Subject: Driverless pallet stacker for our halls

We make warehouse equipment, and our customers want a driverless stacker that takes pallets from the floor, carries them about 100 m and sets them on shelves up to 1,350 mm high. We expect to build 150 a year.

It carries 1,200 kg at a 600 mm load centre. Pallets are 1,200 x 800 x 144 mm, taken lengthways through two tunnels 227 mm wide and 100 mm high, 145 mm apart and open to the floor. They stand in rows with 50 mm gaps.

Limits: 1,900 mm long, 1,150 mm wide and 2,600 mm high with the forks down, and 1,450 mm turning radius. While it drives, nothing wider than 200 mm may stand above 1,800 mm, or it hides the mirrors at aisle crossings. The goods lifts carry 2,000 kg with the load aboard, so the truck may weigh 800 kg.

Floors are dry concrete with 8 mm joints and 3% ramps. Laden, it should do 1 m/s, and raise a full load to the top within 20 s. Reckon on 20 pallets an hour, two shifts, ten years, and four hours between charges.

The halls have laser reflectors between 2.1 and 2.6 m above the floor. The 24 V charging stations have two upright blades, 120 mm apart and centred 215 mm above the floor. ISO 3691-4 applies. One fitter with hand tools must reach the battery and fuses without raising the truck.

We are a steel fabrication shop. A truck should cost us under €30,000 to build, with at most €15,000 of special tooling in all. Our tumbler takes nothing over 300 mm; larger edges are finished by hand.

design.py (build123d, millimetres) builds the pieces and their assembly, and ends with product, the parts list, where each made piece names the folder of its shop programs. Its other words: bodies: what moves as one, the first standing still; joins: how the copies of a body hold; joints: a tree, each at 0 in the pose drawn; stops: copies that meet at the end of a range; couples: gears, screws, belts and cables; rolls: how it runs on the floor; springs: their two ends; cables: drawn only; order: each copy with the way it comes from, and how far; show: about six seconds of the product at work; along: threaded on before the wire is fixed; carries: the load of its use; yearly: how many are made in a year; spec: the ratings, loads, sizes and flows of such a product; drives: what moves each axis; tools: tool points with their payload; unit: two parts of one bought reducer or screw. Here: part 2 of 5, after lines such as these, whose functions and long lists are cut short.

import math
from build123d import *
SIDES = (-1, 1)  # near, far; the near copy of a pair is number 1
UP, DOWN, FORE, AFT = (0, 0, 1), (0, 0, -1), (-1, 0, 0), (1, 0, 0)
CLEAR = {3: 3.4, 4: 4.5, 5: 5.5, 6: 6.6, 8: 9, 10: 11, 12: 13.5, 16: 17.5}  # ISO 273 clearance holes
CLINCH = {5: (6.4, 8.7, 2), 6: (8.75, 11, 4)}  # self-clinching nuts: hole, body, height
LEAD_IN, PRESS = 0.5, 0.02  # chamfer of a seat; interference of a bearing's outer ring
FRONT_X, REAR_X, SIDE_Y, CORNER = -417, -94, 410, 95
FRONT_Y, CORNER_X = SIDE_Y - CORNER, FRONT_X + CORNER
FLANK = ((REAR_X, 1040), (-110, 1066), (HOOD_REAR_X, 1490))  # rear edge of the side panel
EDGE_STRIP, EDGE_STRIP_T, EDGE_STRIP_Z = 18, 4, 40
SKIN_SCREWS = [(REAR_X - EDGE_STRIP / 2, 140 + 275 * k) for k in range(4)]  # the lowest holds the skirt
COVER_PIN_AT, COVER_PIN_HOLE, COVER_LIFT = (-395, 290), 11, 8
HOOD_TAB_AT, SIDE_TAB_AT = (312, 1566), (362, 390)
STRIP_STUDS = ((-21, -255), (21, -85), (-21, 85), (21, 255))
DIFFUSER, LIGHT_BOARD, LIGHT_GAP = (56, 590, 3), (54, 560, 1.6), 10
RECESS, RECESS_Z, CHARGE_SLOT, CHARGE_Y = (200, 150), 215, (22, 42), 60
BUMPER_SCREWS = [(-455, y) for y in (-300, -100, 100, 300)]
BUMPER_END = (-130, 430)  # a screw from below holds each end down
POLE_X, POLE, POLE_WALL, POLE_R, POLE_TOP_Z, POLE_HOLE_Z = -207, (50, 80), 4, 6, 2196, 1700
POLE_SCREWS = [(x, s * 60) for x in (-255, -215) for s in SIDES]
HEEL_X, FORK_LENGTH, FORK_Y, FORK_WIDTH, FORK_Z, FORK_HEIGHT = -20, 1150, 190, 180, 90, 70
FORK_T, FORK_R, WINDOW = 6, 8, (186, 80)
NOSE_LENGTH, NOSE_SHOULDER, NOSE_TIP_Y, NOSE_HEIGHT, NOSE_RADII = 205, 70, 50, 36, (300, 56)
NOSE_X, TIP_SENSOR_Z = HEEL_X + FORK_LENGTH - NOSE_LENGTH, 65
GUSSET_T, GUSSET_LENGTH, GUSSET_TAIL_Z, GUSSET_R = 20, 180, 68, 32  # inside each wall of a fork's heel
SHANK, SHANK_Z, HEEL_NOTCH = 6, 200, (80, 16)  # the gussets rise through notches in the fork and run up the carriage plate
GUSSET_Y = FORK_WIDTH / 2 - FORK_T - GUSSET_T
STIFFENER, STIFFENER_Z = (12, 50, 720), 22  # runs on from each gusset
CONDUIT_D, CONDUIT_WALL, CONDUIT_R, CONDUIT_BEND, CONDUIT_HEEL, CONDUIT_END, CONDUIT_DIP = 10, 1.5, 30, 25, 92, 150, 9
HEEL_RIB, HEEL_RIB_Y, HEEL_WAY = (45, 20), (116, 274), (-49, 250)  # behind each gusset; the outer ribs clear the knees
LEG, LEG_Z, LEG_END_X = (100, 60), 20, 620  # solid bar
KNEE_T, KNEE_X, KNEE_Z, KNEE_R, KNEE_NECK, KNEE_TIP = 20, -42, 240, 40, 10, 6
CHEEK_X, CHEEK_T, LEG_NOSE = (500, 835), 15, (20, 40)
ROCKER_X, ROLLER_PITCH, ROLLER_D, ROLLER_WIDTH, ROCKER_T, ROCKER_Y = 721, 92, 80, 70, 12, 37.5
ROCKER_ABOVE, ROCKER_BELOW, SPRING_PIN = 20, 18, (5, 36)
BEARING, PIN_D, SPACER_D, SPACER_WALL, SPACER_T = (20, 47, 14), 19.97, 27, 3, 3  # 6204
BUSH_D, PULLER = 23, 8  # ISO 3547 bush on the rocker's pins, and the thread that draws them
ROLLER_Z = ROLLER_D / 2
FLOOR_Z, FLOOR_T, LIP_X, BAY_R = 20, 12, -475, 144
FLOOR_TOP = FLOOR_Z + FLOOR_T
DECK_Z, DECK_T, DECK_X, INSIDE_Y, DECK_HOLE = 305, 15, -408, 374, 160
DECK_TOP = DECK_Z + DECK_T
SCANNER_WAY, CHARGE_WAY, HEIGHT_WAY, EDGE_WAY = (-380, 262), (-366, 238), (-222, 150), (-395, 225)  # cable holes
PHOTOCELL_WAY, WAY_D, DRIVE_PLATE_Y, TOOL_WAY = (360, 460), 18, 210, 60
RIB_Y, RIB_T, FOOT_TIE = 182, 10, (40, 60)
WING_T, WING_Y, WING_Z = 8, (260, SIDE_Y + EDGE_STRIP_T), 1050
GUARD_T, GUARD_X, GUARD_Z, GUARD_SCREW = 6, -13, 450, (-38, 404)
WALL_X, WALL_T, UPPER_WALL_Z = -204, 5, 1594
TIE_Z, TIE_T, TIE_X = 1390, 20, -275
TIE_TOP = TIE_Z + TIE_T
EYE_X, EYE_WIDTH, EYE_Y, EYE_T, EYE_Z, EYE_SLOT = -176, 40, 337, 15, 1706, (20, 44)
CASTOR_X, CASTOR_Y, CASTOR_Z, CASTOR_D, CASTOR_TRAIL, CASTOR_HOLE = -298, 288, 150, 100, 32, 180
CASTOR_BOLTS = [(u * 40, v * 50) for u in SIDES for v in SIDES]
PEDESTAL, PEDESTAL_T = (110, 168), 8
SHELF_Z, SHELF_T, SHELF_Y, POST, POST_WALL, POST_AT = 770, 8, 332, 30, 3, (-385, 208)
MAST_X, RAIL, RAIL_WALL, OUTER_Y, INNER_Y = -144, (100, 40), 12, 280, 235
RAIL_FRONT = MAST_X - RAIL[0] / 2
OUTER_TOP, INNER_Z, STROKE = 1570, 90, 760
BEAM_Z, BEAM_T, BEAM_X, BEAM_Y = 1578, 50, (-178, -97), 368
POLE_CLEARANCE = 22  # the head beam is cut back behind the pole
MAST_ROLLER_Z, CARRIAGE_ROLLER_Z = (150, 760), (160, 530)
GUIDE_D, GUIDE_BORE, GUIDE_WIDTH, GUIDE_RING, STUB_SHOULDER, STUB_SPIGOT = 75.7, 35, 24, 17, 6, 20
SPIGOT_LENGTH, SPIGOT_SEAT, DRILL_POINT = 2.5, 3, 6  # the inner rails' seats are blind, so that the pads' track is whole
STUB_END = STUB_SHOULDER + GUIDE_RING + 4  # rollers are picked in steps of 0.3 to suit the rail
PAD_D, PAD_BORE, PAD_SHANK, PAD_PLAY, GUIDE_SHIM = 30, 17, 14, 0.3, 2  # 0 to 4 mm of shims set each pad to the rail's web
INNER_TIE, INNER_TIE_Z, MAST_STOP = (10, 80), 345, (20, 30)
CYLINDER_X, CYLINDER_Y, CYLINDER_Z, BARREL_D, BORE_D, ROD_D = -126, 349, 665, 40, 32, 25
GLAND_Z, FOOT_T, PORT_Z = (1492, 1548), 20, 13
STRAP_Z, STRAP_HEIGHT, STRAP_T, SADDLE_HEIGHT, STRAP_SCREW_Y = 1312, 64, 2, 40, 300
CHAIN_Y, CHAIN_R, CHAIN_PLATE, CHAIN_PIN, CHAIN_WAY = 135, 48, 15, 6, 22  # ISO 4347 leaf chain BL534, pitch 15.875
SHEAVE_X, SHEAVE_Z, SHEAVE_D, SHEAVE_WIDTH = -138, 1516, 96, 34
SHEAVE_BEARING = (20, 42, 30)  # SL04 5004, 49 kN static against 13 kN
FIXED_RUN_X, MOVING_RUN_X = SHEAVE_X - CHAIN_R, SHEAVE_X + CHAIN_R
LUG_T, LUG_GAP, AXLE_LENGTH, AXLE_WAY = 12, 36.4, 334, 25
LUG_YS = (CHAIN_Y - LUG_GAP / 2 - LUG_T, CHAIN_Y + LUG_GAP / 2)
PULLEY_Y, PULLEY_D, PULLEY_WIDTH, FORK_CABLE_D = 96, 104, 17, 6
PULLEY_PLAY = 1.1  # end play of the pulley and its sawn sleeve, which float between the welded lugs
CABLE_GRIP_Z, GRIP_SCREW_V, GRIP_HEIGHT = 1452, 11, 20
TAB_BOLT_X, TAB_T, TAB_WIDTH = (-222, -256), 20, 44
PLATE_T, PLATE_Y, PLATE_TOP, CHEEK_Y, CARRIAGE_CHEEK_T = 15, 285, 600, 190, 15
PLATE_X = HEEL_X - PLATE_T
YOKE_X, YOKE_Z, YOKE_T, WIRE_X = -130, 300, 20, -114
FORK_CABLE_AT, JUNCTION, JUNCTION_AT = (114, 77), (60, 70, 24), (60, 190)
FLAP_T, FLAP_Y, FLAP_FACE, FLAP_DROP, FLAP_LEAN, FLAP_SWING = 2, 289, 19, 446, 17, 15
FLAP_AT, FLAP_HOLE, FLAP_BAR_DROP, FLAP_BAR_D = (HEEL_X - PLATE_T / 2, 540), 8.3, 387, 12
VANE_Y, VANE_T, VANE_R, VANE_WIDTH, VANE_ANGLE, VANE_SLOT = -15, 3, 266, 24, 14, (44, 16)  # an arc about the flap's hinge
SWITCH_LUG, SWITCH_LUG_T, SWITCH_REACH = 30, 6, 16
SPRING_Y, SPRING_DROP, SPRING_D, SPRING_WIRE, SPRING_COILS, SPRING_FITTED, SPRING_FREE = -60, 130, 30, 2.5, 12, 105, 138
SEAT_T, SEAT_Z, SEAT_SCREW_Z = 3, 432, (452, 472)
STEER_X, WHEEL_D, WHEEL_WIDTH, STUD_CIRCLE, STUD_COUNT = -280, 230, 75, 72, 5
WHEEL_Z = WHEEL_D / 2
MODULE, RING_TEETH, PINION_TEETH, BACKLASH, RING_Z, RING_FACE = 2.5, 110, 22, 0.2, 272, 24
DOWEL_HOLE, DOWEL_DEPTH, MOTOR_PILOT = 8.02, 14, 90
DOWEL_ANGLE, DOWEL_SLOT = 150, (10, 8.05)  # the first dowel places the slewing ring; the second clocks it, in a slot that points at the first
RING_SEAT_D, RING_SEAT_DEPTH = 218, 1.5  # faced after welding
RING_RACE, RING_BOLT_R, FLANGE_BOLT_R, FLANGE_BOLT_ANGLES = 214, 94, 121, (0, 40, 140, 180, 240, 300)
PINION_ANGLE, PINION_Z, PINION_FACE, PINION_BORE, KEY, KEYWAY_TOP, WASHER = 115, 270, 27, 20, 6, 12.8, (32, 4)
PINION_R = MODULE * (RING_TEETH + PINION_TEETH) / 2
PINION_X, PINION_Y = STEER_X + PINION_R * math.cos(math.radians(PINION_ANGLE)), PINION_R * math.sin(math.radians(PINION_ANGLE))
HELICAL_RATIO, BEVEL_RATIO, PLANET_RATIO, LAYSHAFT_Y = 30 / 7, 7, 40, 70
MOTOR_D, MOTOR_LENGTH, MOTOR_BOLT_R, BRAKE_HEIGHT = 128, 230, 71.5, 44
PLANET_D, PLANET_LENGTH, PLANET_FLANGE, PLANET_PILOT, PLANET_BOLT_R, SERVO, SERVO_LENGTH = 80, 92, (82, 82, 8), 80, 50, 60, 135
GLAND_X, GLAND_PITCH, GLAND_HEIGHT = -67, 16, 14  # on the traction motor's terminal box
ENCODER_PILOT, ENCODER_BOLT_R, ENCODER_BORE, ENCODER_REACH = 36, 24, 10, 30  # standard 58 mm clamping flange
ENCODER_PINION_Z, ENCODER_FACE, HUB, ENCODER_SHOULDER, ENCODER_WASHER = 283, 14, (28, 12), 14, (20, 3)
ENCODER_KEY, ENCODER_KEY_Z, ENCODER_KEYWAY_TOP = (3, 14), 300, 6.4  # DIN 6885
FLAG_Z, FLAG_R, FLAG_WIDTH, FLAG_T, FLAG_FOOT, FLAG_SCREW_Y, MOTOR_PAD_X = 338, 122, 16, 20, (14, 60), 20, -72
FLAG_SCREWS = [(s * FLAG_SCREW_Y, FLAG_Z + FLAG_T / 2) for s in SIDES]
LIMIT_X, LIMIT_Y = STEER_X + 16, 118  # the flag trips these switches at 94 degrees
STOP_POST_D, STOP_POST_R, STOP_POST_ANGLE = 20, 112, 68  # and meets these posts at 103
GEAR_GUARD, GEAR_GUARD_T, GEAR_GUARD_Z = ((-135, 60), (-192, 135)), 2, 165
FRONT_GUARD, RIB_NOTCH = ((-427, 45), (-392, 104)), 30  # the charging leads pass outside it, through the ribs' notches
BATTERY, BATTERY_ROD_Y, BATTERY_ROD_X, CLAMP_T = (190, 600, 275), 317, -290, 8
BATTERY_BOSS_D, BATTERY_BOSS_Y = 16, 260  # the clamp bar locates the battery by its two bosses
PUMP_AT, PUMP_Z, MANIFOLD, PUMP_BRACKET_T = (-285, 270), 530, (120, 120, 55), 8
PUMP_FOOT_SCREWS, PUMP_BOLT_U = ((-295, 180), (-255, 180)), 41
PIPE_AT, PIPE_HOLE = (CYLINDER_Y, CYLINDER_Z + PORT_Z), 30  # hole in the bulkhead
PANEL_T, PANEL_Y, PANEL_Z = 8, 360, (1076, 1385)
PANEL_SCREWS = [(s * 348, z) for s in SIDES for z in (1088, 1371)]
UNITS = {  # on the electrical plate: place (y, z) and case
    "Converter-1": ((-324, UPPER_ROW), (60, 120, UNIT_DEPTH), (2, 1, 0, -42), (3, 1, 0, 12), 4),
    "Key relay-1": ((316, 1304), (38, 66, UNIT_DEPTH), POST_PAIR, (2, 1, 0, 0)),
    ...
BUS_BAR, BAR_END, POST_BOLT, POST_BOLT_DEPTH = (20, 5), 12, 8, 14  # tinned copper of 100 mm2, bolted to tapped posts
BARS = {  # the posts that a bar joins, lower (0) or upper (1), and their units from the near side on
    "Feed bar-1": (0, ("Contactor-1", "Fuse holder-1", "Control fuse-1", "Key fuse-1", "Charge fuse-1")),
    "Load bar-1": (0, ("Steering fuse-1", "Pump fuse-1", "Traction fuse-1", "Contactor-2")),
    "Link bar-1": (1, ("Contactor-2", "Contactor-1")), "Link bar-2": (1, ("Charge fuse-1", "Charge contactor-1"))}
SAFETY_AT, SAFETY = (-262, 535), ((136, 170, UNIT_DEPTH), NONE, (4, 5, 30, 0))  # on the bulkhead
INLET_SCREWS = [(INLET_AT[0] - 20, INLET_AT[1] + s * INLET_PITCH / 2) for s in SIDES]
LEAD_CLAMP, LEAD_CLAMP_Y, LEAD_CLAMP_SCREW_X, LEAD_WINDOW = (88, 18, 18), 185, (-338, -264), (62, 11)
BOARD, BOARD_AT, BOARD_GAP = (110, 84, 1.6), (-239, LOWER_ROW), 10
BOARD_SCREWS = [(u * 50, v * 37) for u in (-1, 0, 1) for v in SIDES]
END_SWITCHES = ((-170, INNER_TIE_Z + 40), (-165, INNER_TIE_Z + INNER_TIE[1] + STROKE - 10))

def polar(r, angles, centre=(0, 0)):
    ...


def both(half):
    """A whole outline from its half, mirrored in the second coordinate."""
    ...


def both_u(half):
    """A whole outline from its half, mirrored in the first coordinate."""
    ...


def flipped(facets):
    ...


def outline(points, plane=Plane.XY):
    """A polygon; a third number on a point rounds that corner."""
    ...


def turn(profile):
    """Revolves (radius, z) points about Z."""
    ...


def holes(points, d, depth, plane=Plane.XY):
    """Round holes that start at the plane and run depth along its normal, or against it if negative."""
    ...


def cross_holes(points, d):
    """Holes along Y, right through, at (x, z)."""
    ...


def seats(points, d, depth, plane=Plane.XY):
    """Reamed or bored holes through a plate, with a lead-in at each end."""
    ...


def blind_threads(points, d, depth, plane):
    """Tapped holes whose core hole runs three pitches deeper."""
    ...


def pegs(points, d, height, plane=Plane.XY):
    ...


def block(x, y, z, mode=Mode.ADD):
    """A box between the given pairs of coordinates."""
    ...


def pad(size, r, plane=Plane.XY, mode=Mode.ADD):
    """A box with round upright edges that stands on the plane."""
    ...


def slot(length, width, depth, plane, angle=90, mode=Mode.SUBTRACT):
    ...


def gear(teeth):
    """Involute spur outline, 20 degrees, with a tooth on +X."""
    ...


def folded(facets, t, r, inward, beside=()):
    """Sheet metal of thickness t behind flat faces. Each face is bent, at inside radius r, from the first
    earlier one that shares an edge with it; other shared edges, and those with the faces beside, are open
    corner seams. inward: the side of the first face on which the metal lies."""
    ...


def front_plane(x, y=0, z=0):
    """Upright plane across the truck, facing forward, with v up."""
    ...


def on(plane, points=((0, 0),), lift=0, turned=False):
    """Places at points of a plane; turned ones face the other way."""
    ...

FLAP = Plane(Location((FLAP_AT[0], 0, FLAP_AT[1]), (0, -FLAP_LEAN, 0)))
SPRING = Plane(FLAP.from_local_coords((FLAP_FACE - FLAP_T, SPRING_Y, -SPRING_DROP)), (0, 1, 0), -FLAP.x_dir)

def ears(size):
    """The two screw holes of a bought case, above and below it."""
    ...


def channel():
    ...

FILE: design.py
def make_outer_rail():
    with BuildPart() as rail:
        extrude(channel(), OUTER_TOP - FLOOR_TOP)
    return rail.part


def make_leg():
    with BuildPart() as leg:
        Box(LEG_END_X - RAIL_FRONT, *LEG, align=(Align.MIN, Align.CENTER, Align.CENTER))
    return leg.part


def make_knee():
    """Leads the leg's moment up the rail's rear flange, round a radius that has no weld on it."""
    top, step = LEG_Z + LEG[1], REAR_X + WING_T
    with BuildPart() as knee:
        extrude(outline([(REAR_X, FLOOR_TOP), (step, FLOOR_TOP), (step, LEG_Z), (KNEE_X, LEG_Z), (KNEE_X, top), (REAR_X + KNEE_NECK, top, KNEE_R),
                         (REAR_X + KNEE_TIP, KNEE_Z), (REAR_X, KNEE_Z)]), KNEE_T)
    return knee.part


def make_leg_cheek():
    """Origin on the rocker's axis."""
    x0, x1, low, high = CHEEK_X[0] - ROCKER_X, CHEEK_X[1] - ROCKER_X, LEG_Z - ROLLER_Z, LEG_Z + LEG[1] - 2 - ROLLER_Z
    with BuildPart() as cheek:
        extrude(outline([(x0, low + 12), (x0 + 30, low), (x1 - 24, low), (x1, low + 10), (x1, high, 5), (x0 + 30, high), (x0, high - 10)]), CHEEK_T)
        seats([(0, 0)], BEARING[0], CHEEK_T)
        cross_holes([(0, CHEEK_T / 2)], SPRING_PIN[0])
    return cheek.part


def make_leg_nose():
    with BuildPart() as nose:
        Box(LEG_NOSE[0], LEG[0], LEG_NOSE[1])
    return nose.part


def make_foot_tie():
    with BuildPart() as tie:
        Box(FOOT_TIE[0], 2 * FORK_Y - LEG[0], FOOT_TIE[1])
        blind_threads(both([(0, 42)]), 5, -12, Plane.XY.offset(FOOT_TIE[1] / 2))
    return tie.part


def make_floor_plate():
    leg_out, (x, y) = FORK_Y + LEG[0] / 2, BUMPER_END
    ear = [(x - 30, SIDE_Y + 6), (x - 16, y + 10, 6), (x + 16, y + 10, 6), (x + 30, SIDE_Y + 6)]
    with BuildPart() as floor:
        extrude(outline(both([(LIP_X, FRONT_Y + 5, 10), (FRONT_X - 3, FRONT_Y + 5), (CORNER_X - 3, SIDE_Y + 6), *ear, (REAR_X + WING_T, SIDE_Y + 6),
                              (REAR_X + WING_T, leg_out), (RAIL_FRONT, leg_out), (RAIL_FRONT, BAY_R), (STEER_X, BAY_R)])), FLOOR_T)
        holes([(STEER_X, 0)], 2 * BAY_R, FLOOR_T)
        for s in SIDES:  # boring bar and drivers reach both pinions' places from below
            slot(PINION_R + TOOL_WAY, TOOL_WAY, FLOOR_T, Plane.XY.shift_origin(((STEER_X + PINION_X) / 2, s * PINION_Y / 2, 0)), s * PINION_ANGLE)
        holes(both([(CASTOR_X, CASTOR_Y)]), CASTOR_HOLE, FLOOR_T)
        holes(BUMPER_SCREWS, 8, FLOOR_T)
        holes(both([BUMPER_END]), CLEAR[4], FLOOR_T)
        block((LIP_X, EDGE_WAY[0] + 8), (EDGE_WAY[1] - 6, EDGE_WAY[1] + 6), (0, FLOOR_T), Mode.SUBTRACT)
    return floor.part


def make_rib():
    with BuildPart() as rib:
        block((DECK_X + 3, RAIL_FRONT), (FLOOR_TOP, DECK_Z), (0, RIB_T))
        holes([(STEER_X, WHEEL_Z + 10)], 120, RIB_T)  # reaches the wheel nuts
        slot(TOOL_WAY, 16, RIB_T, Plane.XY.shift_origin((PINION_X, DECK_Z, 0)), 0)  # clears the gearmotor's bore
        holes([(FRONT_GUARD[1][0] - GEAR_GUARD_T - RIB_NOTCH / 2, RECESS_Z)], RIB_NOTCH, RIB_T)
    return rib.part


RING_BOLTS = polar(RING_BOLT_R, range(0, 360, 60), (STEER_X, 0))
RING_DOWELS = polar(RING_BOLT_R, (DOWEL_ANGLE, DOWEL_ANGLE + 180), (STEER_X, 0))
PLANET_BOLTS = polar(PLANET_BOLT_R, range(45, 360, 90))
ENCODER_BOLTS = polar(ENCODER_BOLT_R, range(90, 360, 120))
STOP_POSTS = polar(STOP_POST_R, (-STOP_POST_ANGLE, STOP_POST_ANGLE), (STEER_X, 0))
LIMIT_SCREWS = [(LIMIT_X, s * (LIMIT_Y + v)) for s in SIDES for v in (0, 12)]


def shifted(points, u, v):
    return [(a + u, b + v) for a, b in points]


def make_drive_plate():
    wall = WALL_X + WALL_T
    with BuildPart() as plate:
        extrude(outline(both([(DECK_X, DRIVE_PLATE_Y), (wall, DRIVE_PLATE_Y), (wall, GEAR_GUARD[1][1] + 9), GEAR_GUARD[0]])), DECK_T)
        holes([(STEER_X, 0)], DECK_HOLE, DECK_T)
        holes([(STEER_X, 0)], RING_SEAT_D, RING_SEAT_DEPTH)
        holes(RING_BOLTS, CLEAR[12], DECK_T)
        seats(RING_DOWELS[:1], DOWEL_HOLE, DECK_T - RING_SEAT_DEPTH, Plane.XY.offset(RING_SEAT_DEPTH))
        slot(*DOWEL_SLOT, DECK_T, Plane.XY.shift_origin(RING_DOWELS[1]), DOWEL_ANGLE)
        chamfer(plate.edges(Select.LAST).filter_by(Plane.XY), LEAD_IN)
        seats([(PINION_X, -PINION_Y)], PLANET_PILOT, DECK_T)
        holes(shifted(PLANET_BOLTS, PINION_X, -PINION_Y), 6, DECK_T)
        seats([(PINION_X, PINION_Y)], ENCODER_PILOT, DECK_T)
        holes(shifted(ENCODER_BOLTS, PINION_X, PINION_Y), CLEAR[4], DECK_T)
        holes([HEIGHT_WAY], WAY_D, DECK_T)
        holes(both(PUMP_FOOT_SCREWS), 8, DECK_T)
        holes(LIMIT_SCREWS, 4, DECK_T)
    return plate.part


def make_side_deck():
    wall, chamfer_sum = WALL_X + WALL_T, FRONT_Y - FRONT_X - 14
    with BuildPart() as deck:
        extrude(outline([(DECK_X, DRIVE_PLATE_Y), (DECK_X, chamfer_sum + DECK_X), (INSIDE_Y - chamfer_sum, INSIDE_Y), (REAR_X, INSIDE_Y), (REAR_X, OUTER_Y),
                         (RAIL_FRONT, OUTER_Y), (RAIL_FRONT, INNER_Y + 4), (wall, INNER_Y + 4), (wall, DRIVE_PLATE_Y)]), DECK_T)
        holes([SCANNER_WAY, CHARGE_WAY], WAY_D, DECK_T)
        holes([COVER_PIN_AT], 6, DECK_T)
    return deck.part


def gear_fence(corners, end_y):
    """A sheet that hangs from the deck and runs from rib to rib."""
    line = [*corners, (corners[1][0], end_y)]
    half = [[(*a, GEAR_GUARD_Z), (*b, GEAR_GUARD_Z), (*b, DECK_Z), (*a, DECK_Z)] for a, b in zip(line, line[1:])]
    with BuildPart() as guard:
        add(folded([both([(*line[0], GEAR_GUARD_Z), (*line[0], DECK_Z)]), *half, *flipped(half)], GEAR_GUARD_T, GEAR_GUARD_T, FORE))
    return guard.part


def make_gear_guard():
    """Shuts the steering gear off from the mast."""
    return gear_fence(GEAR_GUARD, RIB_Y + RIB_T)


def make_front_guard():
    """Shuts the steering gear and the drive unit off from the charging leads."""
    return gear_fence(FRONT_GUARD, RIB_Y)


def make_stop_post():
    with BuildPart() as post:
        pegs([(0, 0)], STOP_POST_D, FLAG_Z + FLAG_T - DECK_TOP)
    return post.part


def make_pedestal():
    x, y, height = PEDESTAL[0] / 2, PEDESTAL[1] / 2, DECK_Z - CASTOR_Z
    wall = [(-x, y, 0), (x, y, 0), (x, y, height), (-x, y, height)]
    with BuildPart() as pedestal:
        add(folded([both(wall[:2]), wall, *flipped([wall])], PEDESTAL_T, 1.5 * PEDESTAL_T, UP))
        holes(CASTOR_BOLTS, 8, PEDESTAL_T)
    return pedestal.part


def make_wing():
    with BuildPart() as wing:
        extrude(outline([(WING_Y[0], FLOOR_TOP), (WING_Y[1], FLOOR_TOP), (WING_Y[1], WING_Z), (WING_Y[0], WING_Z)]), WING_T)
        holes([PHOTOCELL_WAY], 14, WING_T)
    return wing.part


def make_edge_strip():
    """Laps the rear edges of the skirt and the side panel, which are screwed to it."""
    x = REAR_X - EDGE_STRIP
    with BuildPart() as strip:
        extrude(outline([(x, EDGE_STRIP_Z), (REAR_X, EDGE_STRIP_Z), (REAR_X, WING_Z), (x, FLANK[1][1], 2)]), EDGE_STRIP_T)
        holes(SKIN_SCREWS, CLEAR[6], EDGE_STRIP_T)
    return strip.part


def make_foot_guard():
    with BuildPart() as guard:
        extrude(outline([(REAR_X + WING_T, FLOOR_TOP), (GUARD_X, FLOOR_TOP, 6), (GUARD_X, GUARD_Z, 6), (REAR_X + WING_T, GUARD_Z)]), GUARD_T)
        holes([GUARD_SCREW], CLEAR[8], GUARD_T)
    return guard.part


SAFETY_SCREWS = shifted(ears(SAFETY[0]), *SAFETY_AT)
LEAD_CLAMP_SCREWS = [(x, s * LEAD_CLAMP_Y) for s in (*SIDES, 0) for x in LEAD_CLAMP_SCREW_X]


def make_bulkhead():
    with BuildPart() as wall:
        extrude(outline(both_u([(INSIDE_Y, TIE_Z), (INSIDE_Y, DECK_TOP), (80, DECK_TOP), (60, DECK_TOP + 30)])), WALL_T)
        holes(both_u([PIPE_AT]), PIPE_HOLE, WALL_T)
        holes(both_u([PHOTOCELL_WAY]), 14, WALL_T)
        holes(both_u([(STRAP_SCREW_Y, STRAP_Z + STRAP_HEIGHT / 2)]), 16, WALL_T)
        holes(END_SWITCHES, 12, WALL_T)
        holes([*PANEL_SCREWS, *SAFETY_SCREWS], 5, WALL_T)
        holes(both_u([SIDE_TAB_AT]), 6, WALL_T)
    return wall.part


def make_upper_bulkhead():
    tab = TAB_WIDTH / 2 + 2
    with BuildPart() as wall:
        extrude(outline([(POLE[1] / 2 + 5, TIE_TOP + 30), (CHAIN_Y + tab, TIE_TOP + 30), (CHAIN_Y + tab, TIE_TOP), (INSIDE_Y, TIE_TOP),
                         (INSIDE_Y, UPPER_WALL_Z - 34), (EYE_Y + EYE_T - 2, UPPER_WALL_Z), (POLE[1] / 2 + 5, UPPER_WALL_Z)]), WALL_T)
        holes([(PULLEY_Y - GRIP_SCREW_V, CABLE_GRIP_Z)], 5, WALL_T)
        holes([HOOD_TAB_AT], CLEAR[6], WALL_T)
    return wall.part


def make_top_tie():
    wall = WALL_X + WALL_T
    with BuildPart() as tie:
        extrude(outline(both([(TIE_X, OUTER_Y), (WALL_X - 16, INSIDE_Y), (EYE_X + EYE_WIDTH / 2, INSIDE_Y, 8), (EYE_X + EYE_WIDTH / 2, OUTER_Y),
                              (RAIL_FRONT, OUTER_Y), (RAIL_FRONT, INNER_Y + 4), (wall, INNER_Y + 4)])), TIE_T)
        holes(POLE_SCREWS, 8, TIE_T)
        holes([(x, s * CHAIN_Y) for x in TAB_BOLT_X for s in SIDES], 12, TIE_T)
    return tie.part


def make_lifting_eye():
    """Welded to the upper bulkhead right up to the hood. Slings at 30 degrees from upright bend it with 140 MPa, at 45 with 240."""
    height = EYE_Z - TIE_TOP
    with BuildPart() as eye:
        with BuildSketch():
            Rectangle(EYE_WIDTH, height - EYE_WIDTH / 2, align=(Align.CENTER, Align.MIN))
            Rectangle(EYE_X - WALL_X - WALL_T, UPPER_WALL_Z - TIE_TOP, align=(Align.MAX, Align.MIN))
            with Locations((0, height - EYE_WIDTH / 2)):
                Circle(EYE_WIDTH / 2)
            with Locations((0, height - (EYE_WIDTH - EYE_SLOT[0] + EYE_SLOT[1]) / 2)):
                SlotOverall(EYE_SLOT[1], EYE_SLOT[0], rotation=90, mode=Mode.SUBTRACT)
        extrude(amount=EYE_T)
    return eye.part


def make_switch_lug():
    """Holds an M12 switch beside a plate. Origin on the switch's axis; its foot lies toward +X."""
    r = SWITCH_LUG / 2
    with BuildPart() as lug:
        extrude(outline(both([(SWITCH_REACH, r), (-r, r, 8)])), SWITCH_LUG_T)
        holes([(0, 0)], 12, SWITCH_LUG_T)
    return lug.part


def make_cylinder_foot():
    """Origin on the cylinder's axis."""
    with BuildPart() as foot:
        extrude(outline([(CYLINDER_X - REAR_X, OUTER_Y - CYLINDER_Y), (REAR_X - CYLINDER_X, OUTER_Y - CYLINDER_Y),
                         (REAR_X - CYLINDER_X, INSIDE_Y - CYLINDER_Y), (CYLINDER_X - REAR_X, INSIDE_Y - CYLINDER_Y)]), FOOT_T)
        holes([(0, 0)], CLEAR[12], FOOT_T)
    return foot.part


def make_saddle():
    """Origin on the cylinder's axis; -Y points to the rail."""
    with BuildPart() as saddle:
        block((-BARREL_D / 2, BARREL_D / 2), (OUTER_Y - CYLINDER_Y, -BARREL_D / 2), (-SADDLE_HEIGHT / 2, SADDLE_HEIGHT / 2))
        holes([(STRAP_SCREW_Y - CYLINDER_Y, 0)], 6, BARREL_D, Plane.YZ.offset(-BARREL_D / 2))
    return saddle.part


def make_strap():
    r, leg = BARREL_D / 2, CYLINDER_Y - STRAP_SCREW_Y + 12
    with BuildPart() as strap:
        with BuildSketch():
            for radius, mode in ((r + STRAP_T, Mode.ADD), (r, Mode.SUBTRACT)):
                Circle(radius, mode=mode)
                Rectangle(2 * radius, leg, align=(Align.CENTER, Align.MAX), mode=mode)
        extrude(amount=STRAP_HEIGHT / 2, both=True)
        holes([(STRAP_SCREW_Y - CYLINDER_Y, 0)], CLEAR[6], 2 * (r + STRAP_T), Plane.YZ.offset(-r - STRAP_T))
    return strap.part


def make_shelf():
    with BuildPart() as shelf:
        extrude(outline(both([(WALL_X - BATTERY[0] - 10, SHELF_Y - 50), (WALL_X - BATTERY[0] + 40, SHELF_Y), (WALL_X, SHELF_Y)])), SHELF_T)
        holes(both([(BATTERY_ROD_X, BATTERY_ROD_Y)]), 8, SHELF_T)
        holes(LEAD_CLAMP_SCREWS, 5, SHELF_T)
    return shelf.part


def make_shelf_post():
    with BuildPart() as post:
        with BuildSketch():
            RectangleRounded(POST, POST, POST_WALL + 1)
            RectangleRounded(POST - 2 * POST_WALL, POST - 2 * POST_WALL, 1, mode=Mode.SUBTRACT)
        extrude(amount=SHELF_Z - DECK_TOP)
        holes([(0, 30)], 4, -POST_WALL, front_plane(-POST / 2))  # vent
    return post.part


def make_battery_clamp():
    with BuildPart() as clamp:
        pad((40, 2 * BATTERY_ROD_Y + 28, CLAMP_T), 6)
        holes(both([(0, BATTERY_ROD_Y)]), CLEAR[8], CLAMP_T)
        holes(both([(0, BATTERY_BOSS_Y)]), BATTERY_BOSS_D + 0.5, CLAMP_T)
    return clamp.part


def make_anchor_tab():
    """Origin on the chain's fixed run."""
    bolts = [(x - FIXED_RUN_X, 0) for x in TAB_BOLT_X]
    with BuildPart() as tab:
        extrude(outline(both([(bolts[1][0] - 19, TAB_WIDTH / 2, 6), (24, TAB_WIDTH / 2, 12)])), TAB_T)
        holes(bolts, CLEAR[12], TAB_T)
        holes([(0, 0)], CLEAR[16], TAB_T)
    return tab.part


def make_pump_bracket():
    """Origin on the deck under the middle of the manifold's bolting face."""
    x, top, reach = MANIFOLD[0] / 2, PUMP_Z + MANIFOLD[2] - DECK_TOP, 46
    t = PUMP_BRACKET_T
    with BuildPart() as bracket:
        add(folded([[(-x + 30, 0, 0), (x - 16, 0, 0), (x, 0, top - 70), (x, 0, top), (-x, 0, top), (-x, 0, top - 70)],
                    [(-x + 30, 0, 0), (x - 16, 0, 0), (x - 16, -reach, 0), (-x + 30, -reach, 0)]], t, 1.5 * t, (0, -1, 0)))
        holes([(s * PUMP_BOLT_U, top - MANIFOLD[2] / 2) for s in SIDES], CLEAR[10], t, Plane.XZ)
        holes(shifted(PUMP_FOOT_SCREWS, -PUMP_AT[0], MANIFOLD[1] / 2 - PUMP_AT[1]), CLEAR[8], t)
    return bracket.part


UNIT_SCREWS = [p for place, size, *_ in UNITS.values() for p in shifted(ears(size), *place)]


def make_electrical_plate():
    with BuildPart() as plate:
        extrude(outline(both_u([(PANEL_Y, PANEL_Z[0]), (PANEL_Y, PANEL_Z[1])])), PANEL_T)
        fillet(plate.edges().filter_by(Axis.Z), 6)
        holes(PANEL_SCREWS, CLEAR[5], PANEL_T)
        holes(END_SWITCHES[1:], 26, PANEL_T)
        holes([*UNIT_SCREWS, *INLET_SCREWS], 5, PANEL_T)
        holes(shifted(BOARD_SCREWS, *BOARD_AT), 3, PANEL_T)
    return plate.part


def bar_holes(name):
    """Places of a bar's holes along it."""
    places = [UNITS[unit][0][0] for unit in BARS[name][1]]
    return [(y - places[0], 0) for y in places]

def bus_bar(name):
    points, (width, t) = bar_holes(name), BUS_BAR
    with BuildPart() as bar:
        block((-BAR_END, points[-1][0] + BAR_END), (-width / 2, width / 2), (0, t))
        holes(points, CLEAR[POST_BOLT], t)
    return bar.part


def make_feed_bar():
    """Behind the main fuse, ahead of the contactors."""
    return bus_bar("Feed bar-1")


def make_load_bar():
    """From the second contactor to the drivers' fuses."""
    return bus_bar("Load bar-1")


def make_link_bar():
    return bus_bar("Link bar-1")


# Inner mast

def make_inner_rail():
    r = STUB_SPIGOT / 2
    with BuildPart() as seat:
        turn([(0, 0), (r, 0), (r, -SPIGOT_SEAT), (0, -SPIGOT_SEAT - DRILL_POINT)])
    with BuildPart() as rail:
        extrude(channel(), BEAM_Z - INNER_Z)
        with Locations(*on(Plane.XZ, [(0, z - INNER_Z) for z in MAST_ROLLER_Z])):
            add(seat.part, mode=Mode.SUBTRACT)
        holes([(MAST_X - SHEAVE_X, SHEAVE_Z - INNER_Z)], AXLE_WAY, -RAIL_WALL, Plane.XZ)  # the axle goes in through the far rail, above the pads' travel
    return rail.part


def make_head_beam():
    (x0, x1), bay_x, bay_y = BEAM_X, POLE_X + POLE[0] / 2 + POLE_CLEARANCE, POLE[1] / 2 + POLE_CLEARANCE
    with BuildPart() as beam:
        extrude(outline(both([(bay_x, bay_y, 30), (x0, bay_y + bay_x - x0), (x0, OUTER_Y + 10), (CYLINDER_X - 22, EYE_Y - 10), (CYLINDER_X - 22, BEAM_Y, 8),
                              (CYLINDER_X + 20, BEAM_Y, 8), (x1, OUTER_Y + 10)])), BEAM_T)
        holes(both([(CYLINDER_X, CYLINDER_Y)]), CLEAR[12], BEAM_T)
    return beam.part


def make_inner_tie():
    with BuildPart() as tie:
        Box(INNER_TIE[0], 2 * (INNER_Y - RAIL[1]), INNER_TIE[1])
    return tie.part


def make_mast_stop():
    with BuildPart() as stop:
        Box(RAIL[0], *MAST_STOP)
    return stop.part


def make_sheave_lug():
    """Origin on the sheaves' axis."""
    with BuildPart() as lug:
        extrude(outline(both_u([(30, BEAM_Z - SHEAVE_Z), (30, -6), (12, -24)])), LUG_T)
        seats([(0, 0)], BEARING[0], LUG_T)
        holes([(0, LUG_T / 2)], 6, 30, Plane.YZ)
    return lug.part


def make_roller_stub():
    """Stands on z = 0; its spigot locates it, it is welded round its shoulder, and its bore takes the thrust pad."""
    r, seat, groove = GUIDE_BORE / 2 - 0.01, STUB_SHOULDER + GUIDE_RING, 16.5  # groove to DIN 471, 35
    spigot, bore = STUB_SPIGOT / 2 - 0.05, PAD_BORE / 2
    with BuildPart() as stub:
        turn([(bore, -SPIGOT_LENGTH), (spigot - LEAD_IN, -SPIGOT_LENGTH), (spigot, LEAD_IN - SPIGOT_LENGTH), (spigot, 0), (21, 0), (21, STUB_SHOULDER), (r, STUB_SHOULDER), (r, seat), (groove, seat),
              (groove, seat + 1.6), (r, seat + 1.6), (r, STUB_END - LEAD_IN), (r - LEAD_IN, STUB_END), (bore + LEAD_IN, STUB_END), (bore, STUB_END - LEAD_IN)])
    return stub.part


def make_thrust_pad():
    """Takes the side load to the rail's greased web. Its head bears on the shims at z = 0."""
    r, shank = PAD_D / 2, PAD_BORE / 2 - 0.05
    face = OUTER_Y - RAIL_WALL - INNER_Y - PAD_PLAY - STUB_END - GUIDE_SHIM
    with BuildPart() as thrust_pad:
        turn([(0, PAD_SHANK), (shank - 1, PAD_SHANK), (shank, PAD_SHANK - 1), (shank, 0), (r, 0), (r, 1 - face), (r - 1, -face), (0, -face)])
    return thrust_pad.part


def make_sheave():
    """The tread is a little over five pitches across, as ISO 4347 asks."""
    r, w, way, tread = SHEAVE_D / 2, SHEAVE_WIDTH / 2, CHAIN_WAY / 2, CHAIN_R - CHAIN_PLATE / 2
    seat, shoulder = (SHEAVE_BEARING[1] - PRESS) / 2, -SHEAVE_BEARING[2] / 2
    with BuildPart() as sheave:
        turn([(seat - 3, -w), (r - 1, -w), (r, 1 - w), (r, -way), (tread, -way), (tread, way), (r, way), (r, w - 1), (r - 1, w),
              (seat + 1, w), (seat, w - 1), (seat, shoulder), (seat - 3, shoulder)])
    return sheave.part


def make_cable_pulley():
    r, w, bore = PULLEY_D / 2, PULLEY_WIDTH / 2, BEARING[0] / 2 + 0.05
    tread, way = CHAIN_R - FORK_CABLE_D / 2, FORK_CABLE_D / 2 + 0.5
    with BuildPart() as pulley:
        turn([(bore + 0.5, -w), (r - 1, -w), (r, 1 - w), (r, -way), (tread, -way), (tread, way), (r, way), (r, w - 1), (r - 1, w), (bore + 0.5, w), (bore, w - 0.5), (bore, 0.5 - w)])
    return pulley.part


def make_pin(length, locked_at=()):
    r = PIN_D / 2
    with BuildPart() as pin:
        turn([(0, 0), (r - 1, 0), (r, 1), (r, length - 1), (r - 1, length), (0, length)])
        for z in locked_at:
            cross_holes([(0, z)], SPRING_PIN[0])
    return pin.part


def make_sheave_axle():
    return make_pin(AXLE_LENGTH)


def make_roller_pin():
    return make_pin(2 * (ROCKER_Y + ROCKER_T), (ROCKER_T / 2, 2 * ROCKER_Y + 1.5 * ROCKER_T))


def make_rocker_pin():
    length = LEG[0] / 2 + CHEEK_T - ROCKER_Y
    with BuildPart() as pin:
        add(make_pin(length, [length - CHEEK_T / 2]))
        holes([(0, 0)], PULLER, length)
    return pin.part


def make_sleeve(length):
    with BuildPart() as sleeve:
        pegs([(0, 0)], SPACER_D, length)
        holes([(0, 0)], SPACER_D - 2 * SPACER_WALL, length)
    return sleeve.part


def make_bearing_spacer():
    return make_sleeve(SPACER_T)


def make_roller_sleeve():
    return make_sleeve(2 * (ROCKER_Y - SPACER_T - BEARING[2]))


def make_axle_sleeve():
    return make_sleeve(2 * LUG_YS[0] - PULLEY_WIDTH - PULLEY_PLAY)


def make_rocker():
    reach = ROLLER_PITCH / 2
    with BuildPart() as rocker:
        extrude(outline([(u * (reach + 22), v, 12) for u, v in both_u([(1, -ROCKER_BELOW), (1, ROCKER_ABOVE)])]), ROCKER_T)
        seats([(-reach, 0), (reach, 0)], BEARING[0], ROCKER_T)
        seats([(0, 0)], BUSH_D, ROCKER_T)
        cross_holes([(s * reach, ROCKER_T / 2) for s in SIDES], SPRING_PIN[0])
    return rocker.part


# Carriage

def make_carriage_plate():
    low, leg_in, leg_out, arch = FORK_Z - FORK_HEIGHT, FORK_Y - GUSSET_Y, FORK_Y + GUSSET_Y, FORK_Z - FORK_T
    with BuildPart() as plate:
        extrude(outline(both_u([(leg_in, low), (leg_in, arch, 6), (leg_out, arch, 6), (leg_out, low), (PLATE_Y, low), (PLATE_Y, PLATE_TOP - 20), (PLATE_Y - 20, PLATE_TOP)])), PLATE_T)
        slot(74, 40, PLATE_T, Plane.XY.shift_origin((SPRING_Y, SEAT_Z - 37 + 2, 0)))
        holes([(SPRING_Y, z) for z in SEAT_SCREW_Z], 6, PLATE_T)
        holes(shifted(ears(JUNCTION), *JUNCTION_AT), 5, PLATE_T)
        slot(*VANE_SLOT, PLATE_T, Plane.XY.shift_origin((VANE_Y, FLAP_AT[1] - VANE_R, 0)))
        for s in SIDES:
            blind_threads([(0, 0)], 6, -14, Plane((s * PLATE_Y, FLAP_AT[1], PLATE_T / 2), z_dir=(s, 0, 0)))
    return plate.part


def make_carriage_cheek():
    low = LEG_Z + LEG[1]
    with BuildPart() as cheek:
        extrude(outline([(MAST_X - 34, low, 10), (PLATE_X, low), (PLATE_X, PLATE_TOP), (MAST_X - 34, PLATE_TOP, 10)]), CARRIAGE_CHEEK_T)
        holes([(MAST_X, z) for z in CARRIAGE_ROLLER_Z], STUB_SPIGOT, CARRIAGE_CHEEK_T)
    return cheek.part


def make_chain_yoke():
    y = CHEEK_Y - CARRIAGE_CHEEK_T
    with BuildPart() as yoke:
        extrude(outline(both([(YOKE_X, y), (PLATE_X, y)])), YOKE_T)
        holes(both([(MOVING_RUN_X, CHAIN_Y)]), CLEAR[16], YOKE_T)
        holes([(MOVING_RUN_X, PULLEY_Y)], 16, YOKE_T)
        holes([(WIRE_X, 0)], 5, YOKE_T)
    return yoke.part


def make_heel_rib():
    """Takes the fork's moment up the back of the carriage plate."""
    with BuildPart() as rib:
        block((PLATE_X - HEEL_RIB[0], PLATE_X), (-HEEL_RIB[1] / 2, HEEL_RIB[1] / 2), (FORK_Z - FORK_HEIGHT, YOKE_Z))
        holes([HEEL_WAY], 14, HEEL_RIB[1], Plane.XZ.offset(-HEEL_RIB[1] / 2))
    return rib.part


def make_heel_gusset():
    """Leads the fork's moment up the face of the carriage plate, round a radius that has no weld on it. Origin at the heel, on the floor."""
    notch = HEEL_NOTCH[0]
    with BuildPart() as gusset:
        extrude(outline([(0, STIFFENER_Z), (GUSSET_LENGTH, STIFFENER_Z), (GUSSET_LENGTH, GUSSET_TAIL_Z), (notch, GUSSET_TAIL_Z, 8), (notch, FORK_Z),
                         (SHANK, FORK_Z, GUSSET_R), (SHANK, SHANK_Z), (0, SHANK_Z)]), GUSSET_T)
    return gusset.part


def make_fork():
    """Origin at the heel, on the top face."""
    length, y, (notch, deep) = NOSE_X - HEEL_X, FORK_WIDTH / 2, HEEL_NOTCH
    top = both([(0, GUSSET_Y, 0), (notch, GUSSET_Y, 0), (notch, y, 0), (length, y, 0)])
    wall = [(x, y, z) for x, z in ((notch, 0), (length, 0), (length, -FORK_HEIGHT), (0, -FORK_HEIGHT), (0, -deep), (notch, -deep))]
    with BuildPart() as fork:
        add(folded([top, wall, *flipped([wall])], FORK_T, FORK_R, DOWN))
        pad((*WINDOW, -FORK_T), 6, Plane.XY.shift_origin((ROCKER_X - HEEL_X, 0, 0)), Mode.SUBTRACT)
    return fork.part


def make_fork_stiffener():
    with BuildPart() as stiffener:
        Box(STIFFENER[2], *STIFFENER[:2], align=(Align.MIN, Align.CENTER, Align.MIN))
    return stiffener.part


# The conduit starts beside the inner gusset, steps over onto the stiffener, and bends toward the fork's tip.
CONDUIT_JOG = (FORK_Y - GUSSET_Y + CONDUIT_D / 2 - FORK_CABLE_AT[0]) / math.cos(math.radians(CONDUIT_DIP))
CONDUIT_REACH = CONDUIT_R * math.tan(math.radians(CONDUIT_BEND / 2))
CONDUIT_CORNERS = [(0, CONDUIT_JOG), (CONDUIT_HEEL + CONDUIT_REACH, CONDUIT_JOG),
                   (CONDUIT_HEEL + CONDUIT_REACH + CONDUIT_JOG / math.tan(math.radians(CONDUIT_BEND)), 0), (GUSSET_LENGTH + STIFFENER[2] + CONDUIT_REACH, 0)]
CONDUIT_CORNERS += polar(CONDUIT_REACH + CONDUIT_END, [CONDUIT_BEND], CONDUIT_CORNERS[-1])


def conduit_line():
    with BuildLine() as line:
        FilletPolyline(*CONDUIT_CORNERS, radius=CONDUIT_R)
    return line.wire()


def make_conduit():
    """Carries a tip photocell's lead along the fork. Origin at the heel."""
    path = conduit_line()
    with BuildPart() as conduit:
        with BuildSketch(Plane.YZ.shift_origin((0, CONDUIT_JOG, 0))):
            Circle(CONDUIT_D / 2)
            Circle(CONDUIT_D / 2 - CONDUIT_WALL, mode=Mode.SUBTRACT)
        sweep(path=path)
    return conduit.part


def nose_body(wall=0):
    """The fork's nose as a full body, or the room inside it; it starts before x = 0."""
    y, slant = FORK_WIDTH / 2 - wall, math.atan2(FORK_WIDTH / 2 - NOSE_TIP_Y, NOSE_LENGTH - NOSE_SHOULDER)
    plan = both([(-20, y), (NOSE_SHOULDER - wall * math.tan(slant / 2), y, NOSE_RADII[0] - wall),
                 (NOSE_LENGTH - wall, NOSE_TIP_Y - wall * math.tan(math.pi / 4 - slant / 2), NOSE_RADII[1] - wall)])
    with BuildPart() as body:
        extrude(outline(plan, Plane.XY.offset(-wall)), -FORK_HEIGHT)
        fillet(body.edges().group_by(Axis.Z)[-1].filter_by(lambda e: e.center().X > -19), FORK_R + FORK_T - wall)
    return body.part


def nose_side():
    """Side view of the nose, whose underside rises to the tip."""
    return outline([(0, 10), (0, -FORK_HEIGHT), (60, -FORK_HEIGHT, 200), (NOSE_LENGTH - 24, -NOSE_HEIGHT), (NOSE_LENGTH + 10, -NOSE_HEIGHT), (NOSE_LENGTH + 10, 10)], Plane.XZ)


def make_fork_nose():
    """Origin at the joint with the fork, on the top face."""
    with BuildPart() as nose:
        add(nose_body())
        add(nose_body(FORK_T), mode=Mode.SUBTRACT)
        extrude(nose_side(), FORK_WIDTH, both=True, mode=Mode.INTERSECT)
        holes([(0, TIP_SENSOR_Z - FORK_Z)], 12, -FORK_T - 1, Plane.YZ.offset(NOSE_LENGTH))
    return nose.part


FLAP_BAR_X = (PLATE_T / 2 + SHANK + FLAP_BAR_D / 2 - FLAP_BAR_DROP * math.sin(math.radians(FLAP_LEAN - FLAP_SWING))) / math.cos(math.radians(FLAP_LEAN - FLAP_SWING))


def make_flap():
    """Origin on the hinge. Its top edge rests on the carriage plate when the spring holds it out."""
    lean = math.radians(FLAP_LEAN)
    tail = ((FLAP_FACE - FLAP_T) * math.cos(lean) - PLATE_T / 2) / math.sin(lean)
    cheek = [(x, FLAP_Y, z) for x, z in ((FLAP_FACE, tail), (FLAP_FACE, -FLAP_DROP), (FLAP_FACE - 5, -FLAP_DROP), (FLAP_FACE - 5, -490),
                                          (2, -532), (-30, -523), (-16, -400), (-16, 16), (-4, tail))]
    with BuildPart() as flap:
        add(folded([both(cheek[:2]), cheek, *flipped([cheek])], FLAP_T, FLAP_T, FORE))
        holes([(0, 0)], FLAP_HOLE, 2 * FLAP_Y, Plane.XZ.offset(-FLAP_Y))
        holes([(FLAP_BAR_X, -FLAP_BAR_DROP)], CLEAR[6], 2 * FLAP_Y, Plane.XZ.offset(-FLAP_Y))
    return flap.part


def make_flap_bar():
    length = 2 * (FLAP_Y - FLAP_T)
    with BuildPart() as bar:
        pegs([(0, 0)], FLAP_BAR_D, length)
        blind_threads([(0, 0)], 6, 14, Plane.XY)
        blind_threads([(0, 0)], 6, -14, Plane.XY.offset(length))
    return bar.part


def make_flap_vane():
    """Origin on the hinge. It passes the pallet switch from 8 degrees of the flap's swing to the stop: the last 53 mm of the pallet's way."""
    face, reach = FLAP_FACE - FLAP_T, VANE_R + VANE_WIDTH
    with BuildPart() as vane:
        with BuildSketch():
            Circle(VANE_R + VANE_WIDTH / 2)
            Circle(VANE_R - VANE_WIDTH / 2, mode=Mode.SUBTRACT)
            add(outline([(0, 0), (face, 0), (face, -reach), *polar(reach, [-90 - VANE_ANGLE])]), mode=Mode.INTERSECT)
        extrude(amount=VANE_T)
    return vane.part


def make_spring_seat():
    """Drawn where it stands on the lowered carriage, about y = 0."""
    end, down = SPRING.offset(SPRING_FITTED + SEAT_T).origin, -FLAP.z_dir
    top = end + down * ((SEAT_Z - end.Z) / down.Z)
    line = [(PLATE_X - SEAT_T, SEAT_SCREW_Z[1] + 12), (PLATE_X - SEAT_T, SEAT_Z), (top.X, SEAT_Z), ((end + down * 20).X, (end + down * 20).Z)]
    with BuildPart() as seat:
        add(folded([both([(a[0], 20, a[1]), (b[0], 20, b[1])]) for a, b in zip(line, line[1:])], SEAT_T, SEAT_T, AFT))
        holes([(0, z) for z in SEAT_SCREW_Z], CLEAR[6], SEAT_T, front_plane(PLATE_X))
    return seat.part


def make_spring_boss():
    r = SPRING_D / 2 - SPRING_WIRE - 0.5
    with BuildPart() as boss:
        turn([(0, 0), (r, 0), (r, 9), (r - 3, 12), (0, 12)])
    return boss.part


def make_flap_spring():
    with BuildPart() as spring:
        pegs([(0, 0)], SPRING_D, SPRING_FITTED)
        holes([(0, 0)], SPRING_D - 2 * SPRING_WIRE, SPRING_FITTED)
    return spring.part


# Steering

def make_steering_pinion():
    with BuildPart() as pinion:
        extrude(gear(PINION_TEETH), PINION_FACE)
        seats([(0, 0)], PINION_BORE, PINION_FACE)
        block((0, KEYWAY_TOP), (-KEY / 2, KEY / 2), (0, PINION_FACE), Mode.SUBTRACT)  # DIN 6885 keyway
    return pinion.part


def end_washer(size, screw):
    with BuildPart() as washer:
        pegs([(0, 0)], *size)
        holes([(0, 0)], CLEAR[screw], size[1])
    return washer.part


def make_pinion_washer():
    return end_washer(WASHER, 6)


def make_encoder_washer():
    return end_washer(ENCODER_WASHER, 4)


def make_encoder_pinion():
    """Keyed to the encoder's shaft; the end screw draws its hub up against the shaft's shoulder."""
    length, key = ENCODER_FACE + HUB[1], ENCODER_KEY[0]
    with BuildPart() as pinion:
        extrude(gear(PINION_TEETH), ENCODER_FACE)
        pegs([(0, 0)], *HUB, Plane.XY.offset(ENCODER_FACE))
        seats([(0, 0)], ENCODER_BORE, length)
        block((0, ENCODER_KEYWAY_TOP), (-key / 2, key / 2), (0, length), Mode.SUBTRACT)  # DIN 6885 keyway
    return pinion.part


def make_steering_flag():
    """Origin on the steering axis; it bolts to the pad on the traction motor."""
    x, y = MOTOR_PAD_X - FLAG_FOOT[0], FLAG_FOOT[1] / 2
    with BuildPart() as flag:
        extrude(outline(both([(MOTOR_PAD_X, y), (x, y, 2), (x, FLAG_WIDTH / 2, 4), (-FLAG_R, FLAG_WIDTH / 2, 2)]), Plane.XY.offset(FLAG_Z)), FLAG_T)
        holes(FLAG_SCREWS, CLEAR[8], FLAG_FOOT[0], front_plane(MOTOR_PAD_X))
    return flag.part


# Circuit boards

def make_interface_board():
    with BuildPart() as board:
        pad(BOARD, 2)
        holes(BOARD_SCREWS, 3.2, BOARD[2])
    return board.part


def make_light_board():
    with BuildPart() as board:
        pad(LIGHT_BOARD, 2)
        holes(STRIP_STUDS, 4.3, LIGHT_BOARD[2])
    return board.part


# Standard parts: head's bearing face at z = 0, shank toward -z

def hexagon(across_flats, height, z=0):
    with BuildSketch(Plane.XY.offset(z)) as sketch:
        RegularPolygon(across_flats / 2, 6, major_radius=False)
    return extrude(sketch.sketch, height, mode=Mode.PRIVATE)


def make_cap_screw(d, length):
    head, key = {3: (5.5, 2.5), 4: (7, 3), 5: (8.5, 4), 6: (10, 5), 8: (13, 6), 10: (16, 8), 12: (18, 10)}[d]
    with BuildPart() as screw:
        turn([(0, -length), (d / 2, -length), (d / 2, 0), (head / 2, 0), (head / 2, 0.9 * d), (0.45 * head, d), (0, d)])
        add(hexagon(key, d, 0.45 * d), mode=Mode.SUBTRACT)
    return screw.part


def make_button_screw(d, length):
    head, height, key = {4: (7.6, 2.2, 2.5), 5: (9.5, 2.75, 3), 6: (10.5, 3.3, 4), 8: (14, 4.4, 5)}[d]
    with BuildPart() as screw:
        turn([(0, -length), (d / 2, -length), (d / 2, 0), (head / 2, 0), (head / 2, 0.15 * height), (0.42 * head, 0.55 * height), (0.25 * head, height), (0, height)])
        add(hexagon(key, height, 0.4 * height), mode=Mode.SUBTRACT)
    return screw.part


def make_hex_bolt(d, length):
    with BuildPart() as bolt:
        add(hexagon(*{5: (8, 3.5), 8: (13, 5.3), 10: (16, 6.4), 12: (18, 7.5)}[d]))
        pegs([(0, 0)], d, -length)
    return bolt.part


def make_nut(d, across_flats, height):
    with BuildPart() as nut:
        add(hexagon(across_flats, height))
        holes([(0, 0)], d, height)
    return nut.part


def make_set_screw(d, length):
    with BuildPart() as screw:
        pegs([(0, 0)], d, -length)
        add(hexagon(d / 2, -0.4 * length), mode=Mode.SUBTRACT)
    return screw.part


def make_rod(d, length):
    with BuildPart() as rod:
        pegs([(0, 0)], d, -length)
    return rod.part


def make_ring(bore, outside, width):
    with BuildPart() as ring:
        pegs([(0, 0)], outside, width)
        holes([(0, 0)], bore, width)
    return ring.part


def make_lock_nut(d):
    across_flats, height, collar = {4: (7, 3.2, 5), 5: (8, 4.7, 6.2), 8: (13, 6.8, 9.2), 10: (16, 8.4, 11.4)}[d]
    with BuildPart() as nut:
        add(hexagon(across_flats, height))
        turn([(0, height), (0.47 * across_flats, height), (0.4 * across_flats, collar), (0, collar)])
        holes([(0, 0)], d, collar)
    return nut.part


def make_clinch_nut(d):
    hole, body, height = CLINCH[d]
    with BuildPart() as nut:
        turn([(d / 2, -0.9), (hole / 2, -0.9), (hole / 2, 0), (body / 2, 0), (body / 2, height), (d / 2, height)])
    return nut.part


def make_circlip():
    with BuildPart() as clip:
        pegs([(0, 0)], 41, 1.5)
        holes([(0, 0)], 33, 1.5)
        block((0, 21), (-2, 2), (0, 1.5), Mode.SUBTRACT)
    return clip.part


def make_shoulder_screw():
    with BuildPart() as screw:
        turn([(0, -9.5), (3, -9.5), (3, 0), (4, 0), (4, 5), (6.5, 5), (6.5, 10.5), (0, 10.5)])
        add(hexagon(4, 4, 7), mode=Mode.SUBTRACT)
    return screw.part


def make_thumb_screw():
    with BuildPart() as screw:
        turn([(0, -8), (2.5, -8), (2.5, 0), (5, 0), (5, 7.5), (10, 7.5), (10, 11), (9.5, 11.5), (0, 11.5)])
    return screw.part


def make_weld_stud():
    with BuildPart() as stud:
        pegs([(0, 0)], 5, -20)
        pegs([(0, 0)], 6.5, -0.8)
    return stud.part


def make_clinch_stud(d, length):
    with BuildPart() as stud:
        pegs([(0, 0)], d, length)
    return stud.part


def make_spring_pin():
    d, length = SPRING_PIN
    with BuildPart() as pin:
        turn(both([(d / 2 - 1, length / 2), (d / 2 - 0.4, length / 2), (d / 2, length / 2 - 1)]))
    return pin.part


def make_dowel():
    with BuildPart() as dowel:
        turn([(0, 0), (3.7, 0), (4, 1), (4, 23), (3.7, 24), (0, 24)])
    return dowel.part


def make_key(width, length):
    with BuildPart() as key:
        slot(length, width, width, Plane.YZ, mode=Mode.ADD)
    return key.part


# Wheels and rollers, bought

def make_roller_core():
    w, seat, inner = ROLLER_WIDTH / 2, (BEARING[1] - PRESS) / 2, ROCKER_Y - SPACER_T - BEARING[2]
    with BuildPart() as core:
        turn(both([(31, w), (seat, w), (seat, inner), (seat - 3, inner)]))
    return core.part


def make_tyre(inside, outside, width, edge):
    with BuildPart() as tyre:
        turn(both([(inside / 2, width / 2), (outside / 2, width / 2, edge)]))
    return tyre.part


def make_wheel_core():
    w = WHEEL_WIDTH / 2
    with BuildPart() as core:
        turn([(20, -24), (83, -24), (85, -w), (95, -w), (95, w), (85, w), (83, -12), (20, -12)])
        holes(WHEEL_STUDS, CLEAR[10], -24)
    return core.part


WHEEL_STUDS = polar(STUD_CIRCLE / 2, range(0, 360, 360 // STUD_COUNT))


def make_castor_plate():
    with BuildPart() as plate:
        pad((104, 124, -6), 12)
        pegs([(0, 0)], 76, -18)
        holes([(0, 0)], 50.1, -12, Plane.XY.offset(-6))
        holes(CASTOR_BOLTS, CLEAR[8], -6)
    return plate.part


def make_castor_fork():
    """Swivel head, swing arm and two springs."""
    axle = (CASTOR_TRAIL, CASTOR_D / 2 - CASTOR_Z)
    with BuildPart() as fork:
        turn([(0, -6.1), (25, -6.1), (25, -18.1), (38, -18.1), (38, -26), (0, -26)])
        block((-52, 20), (-28, 28), (-32, -24))
        for y in (-22, 28):
            extrude(outline([(-10, -30), (20, -30), (axle[0] + 14, axle[1] - 12), (-52, axle[1] - 12), (-52, axle[1] + 6), (-10, axle[1] + 6)], Plane.XZ.offset(-y)), 6)
        block((-52, -24), (-28, 28), (axle[1], axle[1] + 6))
        pegs(both([(-38, 14)]), 24, axle[1] + 37, Plane.XY.offset(-32))
        pegs([axle], 20, 44, Plane.XZ.offset(-22))
    return fork.part


def make_castor_wheel():
    with BuildPart() as wheel:
        add(make_tyre(20.1, CASTOR_D, 43.6, 5))
    return wheel.part


# Drive unit, bought. Origin on the floor under the steering axis.

AXLE = Plane((0, 0, WHEEL_Z), AFT, (0, 1, 0))
FLANGE_BOLTS, MOTOR_BOLTS = polar(FLANGE_BOLT_R, FLANGE_BOLT_ANGLES), polar(MOTOR_BOLT_R, range(45, 360, 90))
HELICAL_R = LAYSHAFT_Y / (1 + HELICAL_RATIO)
MOTOR_TOP = RING_Z + MOTOR_LENGTH


def make_gearbox_housing():
    lay = [(0, LAYSHAFT_Y)]
    with BuildPart() as housing:
        pegs([(0, 0)], 262, -10, Plane.XY.offset(RING_Z))
        pegs([(0, 0)], 76, 30, Plane.XY.offset(234))
        pegs(lay, 126, 30, Plane.XY.offset(234))
        pegs(lay, 56, 70, Plane.XY.offset(170))
        pegs([(0, 0)], 158, 49, AXLE.offset(41))
        pegs([(0, 0)], 80, 106, AXLE)
        pegs([(0, 0)], 76, 30, Plane.XY.offset(234))
        for s in SIDES:
            extrude(outline([(s * 20, 150), (s * 72, 140), (s * 52, 236), (s * 20, 236)], Plane.XZ.offset(-54)), 12)
        holes([(0, 0)], 34, 34, Plane.XY.offset(238))
        holes(lay, 116, 20, Plane.XY.offset(238))
        holes(lay, 42, 56, Plane.XY.offset(182))
        holes([(0, 0)], 146, 37, AXLE.offset(45))
        holes([(0, 0)], 62, 100, AXLE)
        holes(FLANGE_BOLTS, CLEAR[10], -10, Plane.XY.offset(RING_Z))
        holes(MOTOR_BOLTS, 6, -12, Plane.XY.offset(RING_Z))
        holes([(0, 0)], MOTOR_PILOT + 0.04, -2, Plane.XY.offset(RING_Z))
    return housing.part


def make_gearbox_pinion():
    with BuildPart() as pinion:
        turn([(0, 240), (HELICAL_R - 0.1, 240), (HELICAL_R - 0.1, 256), (16.95, 258), (16.95, 270), (7, 270), (7, 248), (0, 248)])
        block((0, 9), (-2.5, 2.5), (248, 270), Mode.SUBTRACT)
    return pinion.part


def make_gearbox_layshaft():
    r = LAYSHAFT_Y - HELICAL_R - 0.1
    with BuildPart() as shaft:
        turn([(0, WHEEL_Z + 45), (45 / BEVEL_RATIO, WHEEL_Z + 45), (9.98, WHEEL_Z + 70), (9.98, 234.1), (13, 234.1), (13, 240), (r, 240), (r, 256), (0, 256)])
    return shaft.part


def make_gearbox_axle():
    face = lambda r: (r, LAYSHAFT_Y - r / BEVEL_RATIO - 0.3)
    with BuildPart() as axle:
        turn([(0, -24), (19.98, -24), (19.98, -12), (48, -12), (48, -2), (17.48, -2), (17.48, 26.1), (22, 26.1), (22, 47), (70, 47), face(70), face(45),
              (43, 57), (22, 57), (22, 81.9), (17.48, 81.9), (17.48, 99), (0, 99)])
        pegs(WHEEL_STUDS, 10, -24, Plane.XY.offset(-12))
    return axle.part


def make_traction_motor():
    r = MOTOR_D / 2
    with BuildPart() as motor:
        turn([(10.05, RING_Z - 1.8), (MOTOR_PILOT / 2 - LEAD_IN, RING_Z - 1.8), (MOTOR_PILOT / 2, RING_Z - 1.8 + LEAD_IN), (MOTOR_PILOT / 2, RING_Z),
              (78, RING_Z), (78, RING_Z + 10), (r, RING_Z + 10), (r, MOTOR_TOP - 6), (r - 6, MOTOR_TOP), (10.05, MOTOR_TOP),
              (10.05, MOTOR_TOP - 20), (38, MOTOR_TOP - 20), (38, RING_Z + 20), (10.05, RING_Z + 20)])
        block((MOTOR_PAD_X, -r + 12), (-FLAG_FOOT[1] / 2, FLAG_FOOT[1] / 2), (FLAG_Z - 4, FLAG_Z + FLAG_T + 4))
        block((-r - 11, -r + 8), (-24, 24), (MOTOR_TOP - 60, MOTOR_TOP))
        pegs([(GLAND_X, k * GLAND_PITCH) for k in (-1, 0, 1)], 14, GLAND_HEIGHT, Plane.XY.offset(MOTOR_TOP))
        holes(FLAG_SCREWS, 8, -14, front_plane(MOTOR_PAD_X))
        holes(MOTOR_BOLTS, CLEAR[6], 10, Plane.XY.offset(RING_Z))
    return motor.part
